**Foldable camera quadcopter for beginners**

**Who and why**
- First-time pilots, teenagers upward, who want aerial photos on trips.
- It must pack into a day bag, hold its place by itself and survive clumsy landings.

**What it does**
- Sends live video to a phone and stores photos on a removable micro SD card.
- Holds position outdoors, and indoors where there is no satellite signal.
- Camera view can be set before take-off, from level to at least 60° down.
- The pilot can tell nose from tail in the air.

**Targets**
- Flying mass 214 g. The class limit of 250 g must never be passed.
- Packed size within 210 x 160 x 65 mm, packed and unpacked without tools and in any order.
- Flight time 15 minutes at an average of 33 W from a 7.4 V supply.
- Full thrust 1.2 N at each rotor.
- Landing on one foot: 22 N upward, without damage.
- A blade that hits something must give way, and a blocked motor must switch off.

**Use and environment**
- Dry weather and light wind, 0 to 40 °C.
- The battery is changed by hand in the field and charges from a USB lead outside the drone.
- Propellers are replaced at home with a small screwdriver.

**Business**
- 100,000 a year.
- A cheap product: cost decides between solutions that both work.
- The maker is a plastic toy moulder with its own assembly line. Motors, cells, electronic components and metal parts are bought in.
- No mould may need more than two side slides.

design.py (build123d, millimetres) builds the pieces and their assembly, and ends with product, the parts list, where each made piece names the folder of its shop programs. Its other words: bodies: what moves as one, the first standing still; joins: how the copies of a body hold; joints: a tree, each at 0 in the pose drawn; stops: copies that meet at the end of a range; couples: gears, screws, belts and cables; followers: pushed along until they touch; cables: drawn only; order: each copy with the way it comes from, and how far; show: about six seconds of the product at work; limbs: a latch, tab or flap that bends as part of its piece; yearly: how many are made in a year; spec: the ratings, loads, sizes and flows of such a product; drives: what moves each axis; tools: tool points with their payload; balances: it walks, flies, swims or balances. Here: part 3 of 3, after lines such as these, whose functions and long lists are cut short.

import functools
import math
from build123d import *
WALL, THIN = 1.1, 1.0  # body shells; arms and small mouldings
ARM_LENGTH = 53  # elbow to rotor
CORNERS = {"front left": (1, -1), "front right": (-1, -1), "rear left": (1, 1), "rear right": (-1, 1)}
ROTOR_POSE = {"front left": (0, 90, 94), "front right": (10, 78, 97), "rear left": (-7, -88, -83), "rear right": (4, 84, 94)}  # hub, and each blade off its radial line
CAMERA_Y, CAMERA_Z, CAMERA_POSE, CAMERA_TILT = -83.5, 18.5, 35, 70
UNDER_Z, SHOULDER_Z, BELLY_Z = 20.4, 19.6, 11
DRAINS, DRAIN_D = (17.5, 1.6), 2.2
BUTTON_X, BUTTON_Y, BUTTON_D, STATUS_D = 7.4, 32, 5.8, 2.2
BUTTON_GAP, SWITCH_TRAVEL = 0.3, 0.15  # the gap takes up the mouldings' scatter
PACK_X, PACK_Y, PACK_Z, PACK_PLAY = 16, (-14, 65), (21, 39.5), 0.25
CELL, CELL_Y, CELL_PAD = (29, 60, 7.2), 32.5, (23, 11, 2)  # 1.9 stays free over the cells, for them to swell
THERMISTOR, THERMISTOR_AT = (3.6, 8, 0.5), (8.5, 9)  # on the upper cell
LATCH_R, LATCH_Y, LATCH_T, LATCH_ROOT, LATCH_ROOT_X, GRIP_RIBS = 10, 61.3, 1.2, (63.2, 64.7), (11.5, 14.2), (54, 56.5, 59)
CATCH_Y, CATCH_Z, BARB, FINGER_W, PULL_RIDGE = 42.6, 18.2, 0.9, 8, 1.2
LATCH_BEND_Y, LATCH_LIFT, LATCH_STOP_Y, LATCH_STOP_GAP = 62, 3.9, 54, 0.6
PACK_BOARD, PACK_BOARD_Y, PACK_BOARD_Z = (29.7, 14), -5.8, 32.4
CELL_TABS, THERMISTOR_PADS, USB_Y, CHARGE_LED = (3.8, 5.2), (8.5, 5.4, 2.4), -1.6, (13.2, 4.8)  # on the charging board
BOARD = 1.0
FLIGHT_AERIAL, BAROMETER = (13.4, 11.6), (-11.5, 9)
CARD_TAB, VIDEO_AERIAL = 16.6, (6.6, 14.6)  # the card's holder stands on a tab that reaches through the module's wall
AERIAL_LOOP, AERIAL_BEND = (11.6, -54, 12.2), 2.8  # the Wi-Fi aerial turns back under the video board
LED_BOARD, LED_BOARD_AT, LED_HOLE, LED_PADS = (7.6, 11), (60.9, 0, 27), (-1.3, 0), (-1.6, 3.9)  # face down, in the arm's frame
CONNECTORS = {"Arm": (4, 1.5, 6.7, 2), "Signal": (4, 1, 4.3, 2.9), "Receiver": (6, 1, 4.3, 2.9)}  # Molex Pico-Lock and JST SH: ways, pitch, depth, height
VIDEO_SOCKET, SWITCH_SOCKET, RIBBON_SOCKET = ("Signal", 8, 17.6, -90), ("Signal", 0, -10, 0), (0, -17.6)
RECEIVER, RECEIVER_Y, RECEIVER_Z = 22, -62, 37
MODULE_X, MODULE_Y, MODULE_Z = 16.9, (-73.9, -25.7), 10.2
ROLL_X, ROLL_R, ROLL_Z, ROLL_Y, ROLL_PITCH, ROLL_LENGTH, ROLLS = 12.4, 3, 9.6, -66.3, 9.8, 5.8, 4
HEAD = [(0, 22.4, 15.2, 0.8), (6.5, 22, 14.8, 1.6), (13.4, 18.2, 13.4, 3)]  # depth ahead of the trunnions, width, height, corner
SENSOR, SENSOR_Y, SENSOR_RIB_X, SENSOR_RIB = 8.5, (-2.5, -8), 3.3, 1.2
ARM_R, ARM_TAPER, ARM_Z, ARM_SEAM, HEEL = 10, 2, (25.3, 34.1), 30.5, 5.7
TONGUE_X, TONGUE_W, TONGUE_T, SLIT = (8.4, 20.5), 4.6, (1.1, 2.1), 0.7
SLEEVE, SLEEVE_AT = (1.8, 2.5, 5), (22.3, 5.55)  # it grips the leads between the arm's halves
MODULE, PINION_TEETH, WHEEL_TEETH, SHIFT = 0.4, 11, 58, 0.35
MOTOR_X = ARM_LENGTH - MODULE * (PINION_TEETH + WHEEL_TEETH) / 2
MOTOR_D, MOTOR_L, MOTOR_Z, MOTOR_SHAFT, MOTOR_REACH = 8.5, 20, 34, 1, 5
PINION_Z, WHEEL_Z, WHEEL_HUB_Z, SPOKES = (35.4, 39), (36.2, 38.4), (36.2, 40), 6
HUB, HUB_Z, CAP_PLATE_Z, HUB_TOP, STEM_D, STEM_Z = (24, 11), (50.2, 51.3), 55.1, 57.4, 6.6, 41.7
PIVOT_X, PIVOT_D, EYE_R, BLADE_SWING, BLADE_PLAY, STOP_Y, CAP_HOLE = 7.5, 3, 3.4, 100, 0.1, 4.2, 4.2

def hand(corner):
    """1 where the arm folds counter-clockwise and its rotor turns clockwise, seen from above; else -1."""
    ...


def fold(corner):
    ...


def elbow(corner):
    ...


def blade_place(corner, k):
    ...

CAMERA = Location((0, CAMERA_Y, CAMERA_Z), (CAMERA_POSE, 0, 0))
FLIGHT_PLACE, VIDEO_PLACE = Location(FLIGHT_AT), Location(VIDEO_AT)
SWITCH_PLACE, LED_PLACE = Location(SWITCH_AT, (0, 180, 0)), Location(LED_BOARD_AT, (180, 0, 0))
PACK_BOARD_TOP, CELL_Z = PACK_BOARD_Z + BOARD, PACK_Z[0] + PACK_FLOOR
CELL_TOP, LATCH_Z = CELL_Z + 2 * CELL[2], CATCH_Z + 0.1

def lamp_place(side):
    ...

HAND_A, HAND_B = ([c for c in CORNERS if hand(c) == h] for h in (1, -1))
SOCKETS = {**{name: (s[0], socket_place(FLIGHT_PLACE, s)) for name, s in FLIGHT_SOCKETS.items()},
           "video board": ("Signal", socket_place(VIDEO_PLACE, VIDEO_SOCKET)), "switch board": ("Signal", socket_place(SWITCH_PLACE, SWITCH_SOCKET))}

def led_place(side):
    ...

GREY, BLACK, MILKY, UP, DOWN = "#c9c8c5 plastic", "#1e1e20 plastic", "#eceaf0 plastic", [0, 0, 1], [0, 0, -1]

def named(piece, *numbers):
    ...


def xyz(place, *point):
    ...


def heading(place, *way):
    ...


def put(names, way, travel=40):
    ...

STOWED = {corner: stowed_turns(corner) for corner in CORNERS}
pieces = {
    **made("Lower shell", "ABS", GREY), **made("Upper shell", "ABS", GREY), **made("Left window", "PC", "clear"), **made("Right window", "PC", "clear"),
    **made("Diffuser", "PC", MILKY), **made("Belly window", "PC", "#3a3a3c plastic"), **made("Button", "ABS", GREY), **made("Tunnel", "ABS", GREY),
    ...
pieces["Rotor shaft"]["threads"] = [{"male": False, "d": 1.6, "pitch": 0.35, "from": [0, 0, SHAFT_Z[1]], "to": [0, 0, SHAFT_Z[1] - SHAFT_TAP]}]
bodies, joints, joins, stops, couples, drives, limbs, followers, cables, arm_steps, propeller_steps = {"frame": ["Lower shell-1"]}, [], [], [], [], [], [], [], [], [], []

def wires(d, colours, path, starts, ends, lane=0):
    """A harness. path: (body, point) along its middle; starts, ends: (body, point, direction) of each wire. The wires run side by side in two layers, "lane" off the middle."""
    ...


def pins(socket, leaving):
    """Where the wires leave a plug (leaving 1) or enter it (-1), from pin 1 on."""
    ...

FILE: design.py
def on_frame(*points):
    return [("frame", p) for p in points]


for n, corner in enumerate(CORNERS, 1):
    place, h, (side, end) = elbow(corner), hand(corner), CORNERS[corner]
    letter, number = ("A", HAND_A.index(corner) + 1) if h > 0 else ("B", HAND_B.index(corner) + 1)
    bottom, top, blades = f"Arm bottom {letter}-{number}", f"Arm top {letter}-{number}", named("Clockwise blade" if h > 0 else "Anticlockwise blade", 2 * number - 1, 2 * number)
    lamp = f"Blue LED board-{n}" if end < 0 else f"Red LED board-{n - 2}"
    outers, inners, pod_screws, hub_screws = (named(piece, 2 * n - 1, 2 * n) for piece in ("Bearing outer ring", "Bearing inner ring", "Pod screw", "Hub screw"))
    arm, spin, motor, carrier, shaft, hub, cap = f"{corner} arm", f"{corner} rotor", f"{corner} motor", f"Carrier-{n}", f"Rotor shaft-{n}", f"Hub-{n}", f"Hub cap-{n}"
    at = lambda x, y, z: xyz(place, x, h * y, z)

    bodies[arm] = [bottom, top, lamp, carrier, *outers, *pod_screws, *(f"{piece}-{n}" for piece in ("Arm screw", "Pod lens", "Pod strip", "Foot", "LED board screw", "Motor", "Lead sleeve"))]
    bodies[spin] = [shaft, hub, cap, *inners, *hub_screws, f"Wheel-{n}", f"Clip-{n}", f"Propeller screw-{n}"]
    bodies[motor] = [f"Motor shaft-{n}", f"Pinion-{n}"]
    joins += [[f"Foot-{n}", bottom, "snap"], [f"Motor-{n}", carrier, "press"], [f"Pinion-{n}", f"Motor shaft-{n}", "press"], [f"Wheel-{n}", shaft, "press"], [f"Clip-{n}", shaft, "snap"],
              [f"Lead sleeve-{n}", bottom, "clamp"], [f"Propeller screw-{n}", shaft, "glue"],  # the glue is a removable thread locker
              *([ring, carrier, "press"] for ring in outers), *([ring, shaft, "press"] for ring in inners)]  # the inner rings are a push fit between shoulder and clip
    joints += [{"name": f"{corner} elbow", "type": "hinge", "on": "frame", "moves": arm, "at": at(0, 0, ARM_SEAM), "axis": [0, 0, h], "range": [0, fold(corner)], "holds_by": [f"Elbow ring-{n}", top],
                "after": {f"{corner} blade 2": STOWED[corner][1], spin: STOWED[corner][0]}},  # the blades are stowed only to clear the body; the detent helps the ring, and cams out by hand
               {"name": spin, "type": "hinge", "on": arm, "moves": spin, "at": at(ARM_LENGTH, 0, WHEEL_Z[0]), "axis": UP},
               {"name": motor, "type": "hinge", "on": arm, "moves": motor, "at": at(MOTOR_X, 0, MOTOR_Z), "axis": UP}]
    stops += [{"joint": f"{corner} elbow", "at": angle, "between": [bottom, "Lower shell-1"]} for angle in (0, fold(corner))]
    couples.append({"follows": motor, "drive": spin, "ratio": -WHEEL_TEETH / PINION_TEETH, "between": [f"Pinion-{n}", f"Wheel-{n}"]})
    drives.append({"joint": spin, "by": [f"Motor-{n}", f"Motor shaft-{n}"], "rated": 0.009, "peak": 0.015, "speed": 6500 * 6, "brake": False})  # it hovers at 4500 rpm on 0.0075
    limbs.append({"name": f"{corner} detent", "of": bottom, "box": [[TONGUE_X[0] - 0.2, -TONGUE_W / 2 - 0.2, ARM_Z[0] - 1], [TONGUE_X[1] - 0.5, TONGUE_W / 2 + 0.2, ARM_Z[0] + TONGUE_T[1] + 0.1]],
                  "at": at(TONGUE_X[1] - 0.5, 0, ARM_Z[0] + TONGUE_T[1] / 2), "axis": heading(place, 0, 1, 0), "range": [0, 4.5]})
    followers.append({"joint": f"{corner} detent", "between": [f"{corner} detent", "Lower shell-1"], "toward": -1})
    for k, blade in enumerate(blades):
        name, pose = f"{corner} blade {k + 1}", ROTOR_POSE[corner][1 + k]
        bodies[name] = [blade]
        joints.append({"name": name, "type": "hinge", "on": spin, "moves": name, "at": xyz(blade_place(corner, k), 0, 0, HUB_Z[1] + 2), "axis": UP, "range": [-BLADE_SWING - pose, BLADE_SWING - pose], "holds_by": "load",  # their spin holds them out
                       "after": {f"{corner} blade {2 - k}": -ROTOR_POSE[corner][2 - k]}})
        stops += [{"joint": name, "at": limit - pose, "between": [blade, hub]} for limit in (-BLADE_SWING, BLADE_SWING)]

    arm_steps += [
        {"group": f"{corner} motor", "steps": [{"put": [f"Motor-{n}", f"Motor shaft-{n}"]}, put(f"Pinion-{n}", UP, 10)]},
        {"group": f"{corner} shaft", "steps": [{"put": [shaft]}, put(f"Wheel-{n}", UP, 20)]},
        {"group": f"{corner} drive", "steps": [
            {"put": [carrier]}, put([outers[0], inners[0]], DOWN, 15), put([outers[1], inners[1]], UP, 10), put(f"@{corner} motor", DOWN), put(f"@{corner} shaft", UP, 20),
            put(f"Clip-{n}", heading(place, 0, -1, 0), 5), put(lamp, DOWN, 15), put(f"LED board screw-{n}", DOWN, 15)]},
        {"group": arm, "steps": [
            {"put": [bottom]}, put(f"Foot-{n}", DOWN, 10), {"put": [f"Pod lens-{n}"], "path": [heading(place, -2, 0, 3), [0, 0, 30]]}, put(f"Pod strip-{n}", UP, 10), put(f"@{corner} drive", UP), put(f"Lead sleeve-{n}", UP, 10), put(top, UP, 30),
            put([*pod_screws, f"Arm screw-{n}"], DOWN, 35)]}]
    propeller_steps += [{"group": f"{corner} propeller", "steps": [{"put": [cap]}, put(blades, DOWN, 15), put(hub, DOWN, 20), put(hub_screws, DOWN, 20)]},
                        put(f"@{corner} propeller", UP, 20), put(f"Propeller screw-{n}", UP, 15)]

    # Motor and LED leads run up the leg, through the sleeve, out at the arm's top under the cheek, and along the stub
    inside = ([(26.5, -50, 30), (22.5, -41, 35), (23.6, -32, 41.5)] if end < 0 else [(25, 47.5, 29.5), (20.7, 40, 33), (19.3, 33.5, 40.5), (13, 30.5, 43.5)])
    way = [*((arm, at(*p)) for p in ((SLEEVE_AT[0] + 5, SLEEVE_AT[1], ARM_SEAM), (SLEEVE_AT[0] - 3, SLEEVE_AT[1], ARM_SEAM), (9, 6.2, 30.8), (1.2, 6.8, 33), (-4.2, 5.5, 35.6))),
           *(("frame", at(*p)) for p in ((-9.5, 1.8, 35.5), (-16, 1, 31), (-22, 4.5, 29.2))), *on_frame(*((side * x, y, z) for x, y, z in inside))]
    ends = pins(corner, -1)
    leg = [(40.6, 2, 10.2), (42.4, 4.8, 14), (43, 5.3, 22.5), (39.4, 6.3, 27.1), (33, 5.6, 27.9)]
    wires(0.7, ("white", "black") if h > 0 else ("red", "blue"), [*((arm, at(*p)) for p in leg), *way],  # a motor turns against its rotor: red and blue leads mark a clockwise one
          [(arm, at(MOTOR_X, y, MOTOR_Z - MOTOR_L + 0.4), DOWN) for y in (-2.2, -1.4)], ends[:2], -0.25 * h)
    wires(0.5, ("orange", "green"), [(arm, at(54, 5.8, 28)), (arm, at(40, 5.7, 28.6)), (arm, at(33, 5.4, 29.2)), *way],
          [(arm, xyz(place * LED_PLACE, LED_PADS[0], y, 0), heading(place, -0.6, 0, 0.8)) for y in (LED_PADS[1], -LED_PADS[1])], ends[2:], 0.4 * h)

# Supply: two cells, 7.4 V, 3.8 A in hover and 9.8 A at most, through the two protection switches on the charging board (which also charges them from USB, between 0 and 45 C by the
# thermistor on the upper cell) and the blade connector under the flight board. The 7.4 V rail feeds four motors (through the breaker; 0.7 ohm, 2.2 A at full throttle; a low-side MOSFET, a 25 milliohm
# shunt, a flyback diode and a gate pull-down each, 28 AWG pairs on pins 1 and 2), the pod and nose LEDs (one MOSFET, 0.1 A, 32 AWG pairs on pins 3 and 4) and, through a high-side
# switch and a four-wire lead, the video board (0.4 A), whose own converters feed the camera processor (3.3, 1.8 and 1.2 V), and with 3.3 V the camera by a ribbon, the Wi-Fi module,
# the flow sensor and the card. The flight board's 3.3 V rail (60 mA) feeds controller, inertial sensor, barometer, radio, the satellite receiver and compass (six wires) and the two
# buttons (four wires). There are no brakes or encoders. The controller reads each shunt, ramps the motors up and holds each to 2.3 A; a motor at that limit on under half throttle is
# blocked, and after 0.2 s of it, or on a tilt, the four gates are cut. The left button cuts them, the lamps and the video board, and puts the rest to sleep; pulling the battery
# isolates everything. The breaker's gate is charged through a capacitor by pulses from the controller's program, and drains in 0.1 s when they stop, at high or low; the program
# stops them when a shunt reads current with its gate off. All leads but the two aerials are inside
cables += [{"d": 0.7, "finish": f"{colour} rubber", "through": [["battery", [x, CELL_Y - CELL[1] / 2, CELL_TOP - 1 if upper else CELL_Z + CELL[2] - 2], [0, -1, 0]],  # the cells' tabs, in series
                                                                ["battery", [pad, PACK_BOARD_Y + CELL_TABS[1], PACK_BOARD_Z + BOARD * upper], DOWN if upper else UP]]}
           for x, pad, upper, colour in ((-5, -CELL_TABS[0], False, "black"), (1.5, 0, False, "white"), (-1.5, 0, True, "white"), (5, CELL_TABS[0], True, "red"))]
cables += [{"d": 0.3, "finish": "black plastic", "through": [["battery", [x, THERMISTOR_AT[1] - THERMISTOR[1] / 2, CELL_TOP + THERMISTOR[2] / 2], [0, -1, 0]],
                                                             ["battery", [x, CELL_Y - CELL[1] / 2 - 1, CELL_TOP + 0.1], [0, -1, -0.4]], ["battery", [x, PACK_BOARD_Y + THERMISTOR_PADS[1], PACK_BOARD_TOP], DOWN]]}
           for x in (THERMISTOR_PADS[0] + way * THERMISTOR_PADS[2] / 2 for way in (1, -1))]
wires(0.5, ("red", "black", "yellow", "white"), on_frame((5.8, -44, 41), (4.5, -46.5, 35), (3.2, -38, 30.5), (2, -33, 25), (2, -32.2, 19.5)), pins("video", 1), pins("video board", -1))
wires(0.5, ("red", "black", "yellow", "white"), on_frame((-21.5, -15, 41), (-19.5, -17, 28), (-15.5, -18, 18), (-12, -12, 15), (-8, 4, 14.5)), pins("buttons", 1), pins("switch board", -1))
wires(0.5, ("red", "black", "yellow", "white", "green", "blue"), on_frame((-4.5, -45, 42.5)), pins("receiver", 1),
      [("frame", [k - 7, RECEIVER_Y + RECEIVER / 2, RECEIVER_Z + 0.5], [0, -1, 0]) for k in range(6)])
for side, some, path in ((1, slice(0, 2), [(16.5, -45, 32), (14, -72, 34.5)]), (-1, slice(2, 4), [(14, -38, 27), (0, -46, 27), (-14, -50, 30), (-14, -72, 34.5)])):
    wires(0.5, ("red", "black"), on_frame((21.5, -15.5, 41), (20, -24, 34), *path), pins("lamps", 1)[some], [("frame", xyz(led_place(side), x, 0, -4), heading(led_place(side), 0, 0, 1)) for x in (1.2, -1.2)])
cables.append({"d": 0.15, "finish": "orange plastic", "through": [  # the camera's ribbon; its loop pays out as the camera tilts, and lets it be plugged with the board lifted
    ["camera", xyz(CAMERA, 0, SENSOR_Y[0], -3.6), heading(CAMERA, 0, 1, 0)], ["camera", xyz(CAMERA, 0, 6.8, -3.6), heading(CAMERA, 0, 1, 0)], ["frame", [0, -75, 23], UP], ["frame", [0, -73.7, 24.8], [0, 1, 0]],
    ["frame", [0, -72.4, 23], DOWN], ["frame", [0, -72.2, 18.5], [0, 0.1, -1]], ["frame", xyz(VIDEO_PLACE, *RIBBON_SOCKET, BOARD + 0.6), [0, 1, 0]]]})
cables.append({"d": 0.8, "finish": "white plastic", "through": [  # the radio's coaxial aerial: over the flight board, down the right side and out under the belly
    ["frame", xyz(FLIGHT_PLACE, *FLIGHT_AERIAL, BOARD + 1.2), [-1, -0.5, 0.1]], ["frame", [4, -2.5, 46.5], [-1, -0.3, 0]], ["frame", [-14, -3.8, 45.9], [-1, 0.1, -0.1]], ["frame", [-20.3, -1.8, 39], DOWN],
    ["frame", [-19.4, -1, 21], [0.1, 0.1, -1]], ["frame", [-DRAINS[0], DRAINS[1], BELLY_Z + 0.5], [0, 0.15, -1]], ["frame", [-18.3, 5.5, 9], [-0.15, 1, 0]], ["frame", [-19, 19, 9.6], [0, 1, 0]]]})
cables.append({"d": 0.8, "finish": "grey plastic", "through": [  # the Wi-Fi module's coaxial aerial: along the left rolls and out through the last vent. Its last 31, a quarter wave, have no screen
    ["frame", xyz(VIDEO_PLACE, *VIDEO_AERIAL, -1.2), [0.5, -0.8, 0]],
    *(["frame", xyz(Pos(AERIAL_LOOP) * Rot(Z=a), AERIAL_BEND, 0, 0), heading(Rot(Z=a), 0, 1, 0)] for a in range(180, 361, 45)),
    ["frame", [ROLL_X, -43, ROLL_Z - 0.6], [0, 1, 0]], ["frame", [ROLL_X - 0.8, -32.4, MODULE_Z + THIN + 0.8], [0, 1, 0]],
    ["frame", [ROLL_X - 0.6, -29.8, MODULE_Z + 0.5], [0.2, 0.6, -0.8]], ["frame", [ROLL_X, -26, 8.9], [0, 1, -0.1]], ["frame", [ROLL_X, -20, 8.8], [0, 1, 0]]]})

FLIGHT_SOCKET_COPIES = [*named("Arm socket", 1, 2, 3, 4), *named("Signal socket", 1, 2, 3), "Receiver socket-1"]

PLUGS = {name: f"{kind} plug-{[k for k, _ in SOCKETS.values()][:i + 1].count(kind)}" for i, (name, (kind, _)) in enumerate(SOCKETS.items())}
bodies["camera"] = ["Camera front-1", "Camera back-1", "Bezel-1", "Camera sensor-1", "Sensor pad-1", *named("Camera screw", 1, 2)]
bodies["battery"] = ["Battery tray-1", "Battery lid-1", *named("Cell", 1, 2), "Cell pad-1", "Cell thermistor-1", "Charging board-1", "Battery socket-1", "USB socket-1"]
joints += [{"name": "camera tilt", "type": "hinge", "on": "frame", "moves": "camera", "at": xyz(CAMERA), "axis": [1, 0, 0], "range": [-CAMERA_POSE, CAMERA_TILT - CAMERA_POSE], "holds_by": ["Friction ring-1", "Camera back-1"]},
           {"name": "battery", "type": "slide", "on": "frame", "moves": "battery", "at": [0, CELL_Y, sum(PACK_Z) / 2], "axis": [0, 1, 0], "range": [0, PACK_Y[1] - PACK_Y[0]], "comes_out": True,
            "after": {"battery latch": LATCH_LIFT}, "holds_by": ["battery latch", "Lower shell-1"]}]
limbs.append({"name": "battery latch", "of": "Battery tray-1", "box": [[-LATCH_R - 0.5, CATCH_Y - 3.5, 15], [LATCH_R + 0.5, LATCH_BEND_Y, PACK_Z[0] - 0.2]],
              "at": [0, LATCH_BEND_Y, LATCH_Z + LATCH_T / 2], "axis": [-1, 0, 0], "range": [0, LATCH_LIFT]})
stops += [{"joint": "camera tilt", "at": -CAMERA_POSE, "between": ["Camera back-1", "Module housing-1"]}, {"joint": "camera tilt", "at": CAMERA_TILT - CAMERA_POSE, "between": ["Camera back-1", "Lower shell-1"]},
          {"joint": "battery", "at": 0, "between": ["Battery tray-1", "Battery plug-1"]}]
for n, use in enumerate(("power", "calibration"), 1):  # a finger holds them in; the switch's own spring returns plunger and button
    button, plunger, spot, window = f"{use} button", f"{use} switch", [(3 - 2 * n) * BUTTON_X, BUTTON_Y, BELLY_Z], ("Left window-1", "Right window-1")[n - 1]
    bodies[button], bodies[plunger] = [f"Button-{n}"], [f"Switch plunger-{n}"]
    joints += [{"name": name, "type": "slide", "on": "frame", "moves": name, "at": spot, "axis": UP, "range": [0, travel], "holds_by": "hand"}
               for name, travel in ((button, BUTTON_GAP + SWITCH_TRAVEL), (plunger, SWITCH_TRAVEL))]
    followers.append({"joint": plunger, "between": [f"Switch plunger-{n}", f"Button-{n}"], "toward": -1})
    stops += [{"joint": button, "at": 0, "between": [f"Button-{n}", "Lower shell-1"]}, {"joint": button, "at": BUTTON_GAP + SWITCH_TRAVEL, "between": [f"Button-{n}", f"Switch plunger-{n}"]},
              {"joint": plunger, "at": SWITCH_TRAVEL, "between": [f"Switch plunger-{n}", f"Switch-{n}"]}]
    joins += [[f"Switch-{n}", "Switch board-1", "solder"], [f"Cheek cap-{n}", "Module housing-1", "glue"], [f"Nose LED-{n}", f"Diffuser-{n}", "glue"],
              [f"Diffuser-{n}", window, "glue"], [window, "Upper shell-1", "glue"]]
joins += [*([socket, "Flight board-1", "solder"] for socket in [*FLIGHT_SOCKET_COPIES, "Barometer-1", "Breaker-1", "Battery plug-1"]), ["Signal socket-4", "Video board-1", "solder"], ["Signal socket-5", "Switch board-1", "solder"],
          *([plug, plug.replace("plug", "socket"), "press"] for plug in PLUGS.values()),  # each plug has a friction catch
          ["Flow sensor-1", "Video board-1", "solder"], ["Barometer foam-1", "Flight board-1", "glue"],
          ["Belly window-1", "Lower shell-1", "glue"], ["Satellite receiver-1", "Lower shell-1", "glue"], ["Bezel-1", "Camera front-1", "glue"],
          ["Battery socket-1", "Charging board-1", "solder"], ["USB socket-1", "Charging board-1", "solder"],
          ["Battery lid-1", "Battery tray-1", "weld"],  # by ultrasound
          ["Cell-1", "Battery tray-1", "glue"], ["Cell-2", "Cell-1", "glue"], ["Cell pad-1", "Cell-2", "glue"], ["Cell thermistor-1", "Cell-2", "glue"], ["Sensor pad-1", "Camera sensor-1", "glue"]]  # adhesive film


def plug_in(socket):
    return {"put": [PLUGS[socket]], "from": heading(SOCKETS[socket][1], 0, -1, 0), "travel": CONNECTORS[SOCKETS[socket][0]][2]}


AHEAD, BEHIND = heading(CAMERA, 0, -1, 0), heading(CAMERA, 0, 1, 0)
order = [
    *arm_steps,
    {"group": "switch board", "steps": [{"put": ["Switch board-1"]}, *(put([f"Switch-{n}", f"Switch plunger-{n}"], DOWN, 10) for n in (1, 2)), put("Signal socket-5", DOWN, 10), plug_in("switch board")]},
    {"group": "flight board", "steps": [{"put": ["Flight board-1"]}, put([*FLIGHT_SOCKET_COPIES, "Barometer-1", "Breaker-1"], UP, 10), put("Barometer foam-1", UP, 10), put("Battery plug-1", DOWN, 15)]},
    *({"group": f"{name.lower()} lamp", "steps": [{"put": [f"{name} window-1"]}, put(f"Diffuser-{n}", heading(lamp_place(side), 0, 0, -1), 10), put(f"Nose LED-{n}", heading(lamp_place(side), 0, 0, -1), 10)]}
      for n, side, name in ((1, 1, "Left"), (2, -1, "Right"))),
    {"group": "upper shell", "steps": [{"put": ["Upper shell-1"]}, put("@left lamp", DOWN), put("@right lamp", DOWN)]},
    {"group": "video board", "steps": [{"put": ["Video board-1"]}, put("Flow sensor-1", DOWN, 10), put("Signal socket-4", UP, 10), plug_in("video board")]},
    {"group": "camera front", "steps": [{"put": ["Camera front-1"]}, put("Bezel-1", AHEAD, 10), put("Camera sensor-1", BEHIND, 20), put("Sensor pad-1", BEHIND, 20)]},
    {"group": "belly module", "steps": [
        {"put": ["Module housing-1"]}, put("Cheek cap-1", [1, 0, 0], 10), put("Cheek cap-2", [-1, 0, 0], 10), put("Friction ring-1", [-1, 0, 0], 5), put("Friction ring-2", [1, 0, 0], 5),
        {"put": ["Camera back-1"], "path": [heading(CAMERA, 0, 2.1, 0), heading(CAMERA, 0, 0, 25)]},
        put("@camera front", AHEAD, 20), put(named("Camera screw", 1, 2), BEHIND, 20), put("@video board", UP, 20), put(named("Video board screw", 1, 2), UP, 20)]},
    {"group": "charging board", "steps": [{"put": ["Charging board-1"]}, put(["Battery socket-1", "USB socket-1"], UP, 10)]},
    {"group": "cells", "steps": [{"put": ["Cell-1"]}, put("Cell-2", UP, 10), put("Cell pad-1", [0, 1, 0], 10), put("Cell thermistor-1", UP, 10)]},
    {"group": "battery", "steps": [{"put": ["Battery tray-1"]}, put("@cells", UP, 20), put("@charging board", UP, 20), put("Battery lid-1", UP, 20)]},
    {"put": ["Lower shell-1"]}, put("@belly module", DOWN), put(named("Module screw", 1, 2), DOWN, 15),  # the video lead's free plug goes up through the bay's roof
    put(["Belly window-1", *named("Button", 1, 2)], UP), put("@switch board", UP), put(named("Switch board screw", 1, 2, 3, 4), UP), put("Tunnel-1", UP), put(named("Tunnel screw", 1, 2, 3, 4), UP),
    put("@flight board", UP), put(named("Flight board screw", 1, 2, 3, 4), UP), plug_in("video"), plug_in("buttons"), put("Satellite receiver-1", UP), plug_in("receiver"),
    *(step for corner in CORNERS for step in (put(f"@{corner} arm", UP, 50), plug_in(corner))), put(named("Elbow ring", 1, 2, 3, 4), UP, 10),
    plug_in("lamps"), put("@upper shell", UP),  # one gripper holds the shell over the body while the other plugs its lamps in
    put([*named("Body screw", *range(1, 9)), *named("Elbow screw", 1, 2, 3, 4)], DOWN), *propeller_steps, put("@battery", [0, 1, 0], 80)]

straight = {f"{c} blade {k}": -ROTOR_POSE[c][k] for c in CORNERS for k in (1, 2)}
stowed = {name: value for c in CORNERS for name, value in ((f"{c} rotor", STOWED[c][0]), (f"{c} blade 2", STOWED[c][1]))}
show = [{"move": stowed, "seconds": 0.7}, {"move": {f"{c} elbow": fold(c) for c in CORNERS}, "seconds": 1.2}, {"move": {f"{c} elbow": 0 for c in CORNERS}, "seconds": 1.2},
        {"light": True, "move": {"camera tilt": -CAMERA_POSE, **straight}, "seconds": 0.7},
        {"move": {"camera tilt": CAMERA_TILT - CAMERA_POSE, **{f"{c} rotor": STOWED[c][0] - hand(c) * 1440 for c in CORNERS}}, "seconds": 2.5, "steady": True}]

product = {"name": "Folding camera quadcopter", "yearly": 100000, "pieces": pieces, "bodies": bodies, "joins": joins, "joints": joints, "stops": stops, "couples": couples, "drives": drives,
           "limbs": limbs, "followers": followers, "cables": cables, "order": order, "show": show, "balances": True,
           "tools": [{"on": "Camera front-1", "at": xyz(CAMERA, 0, -HEAD[2][0], 0), "payload_kg": 0}],
           "spec": {"grams": 214, "volts": 7.4, "watts": 33, "run_hours": 0.25,
                    "loads": [*({"on": f"Hub-{n}", "newtons": 1.2, "way": UP} for n in range(1, 5)),  # full thrust
                              {"on": "Foot-1", "newtons": 22, "way": UP}]}}  # a landing on one foot at 10 g
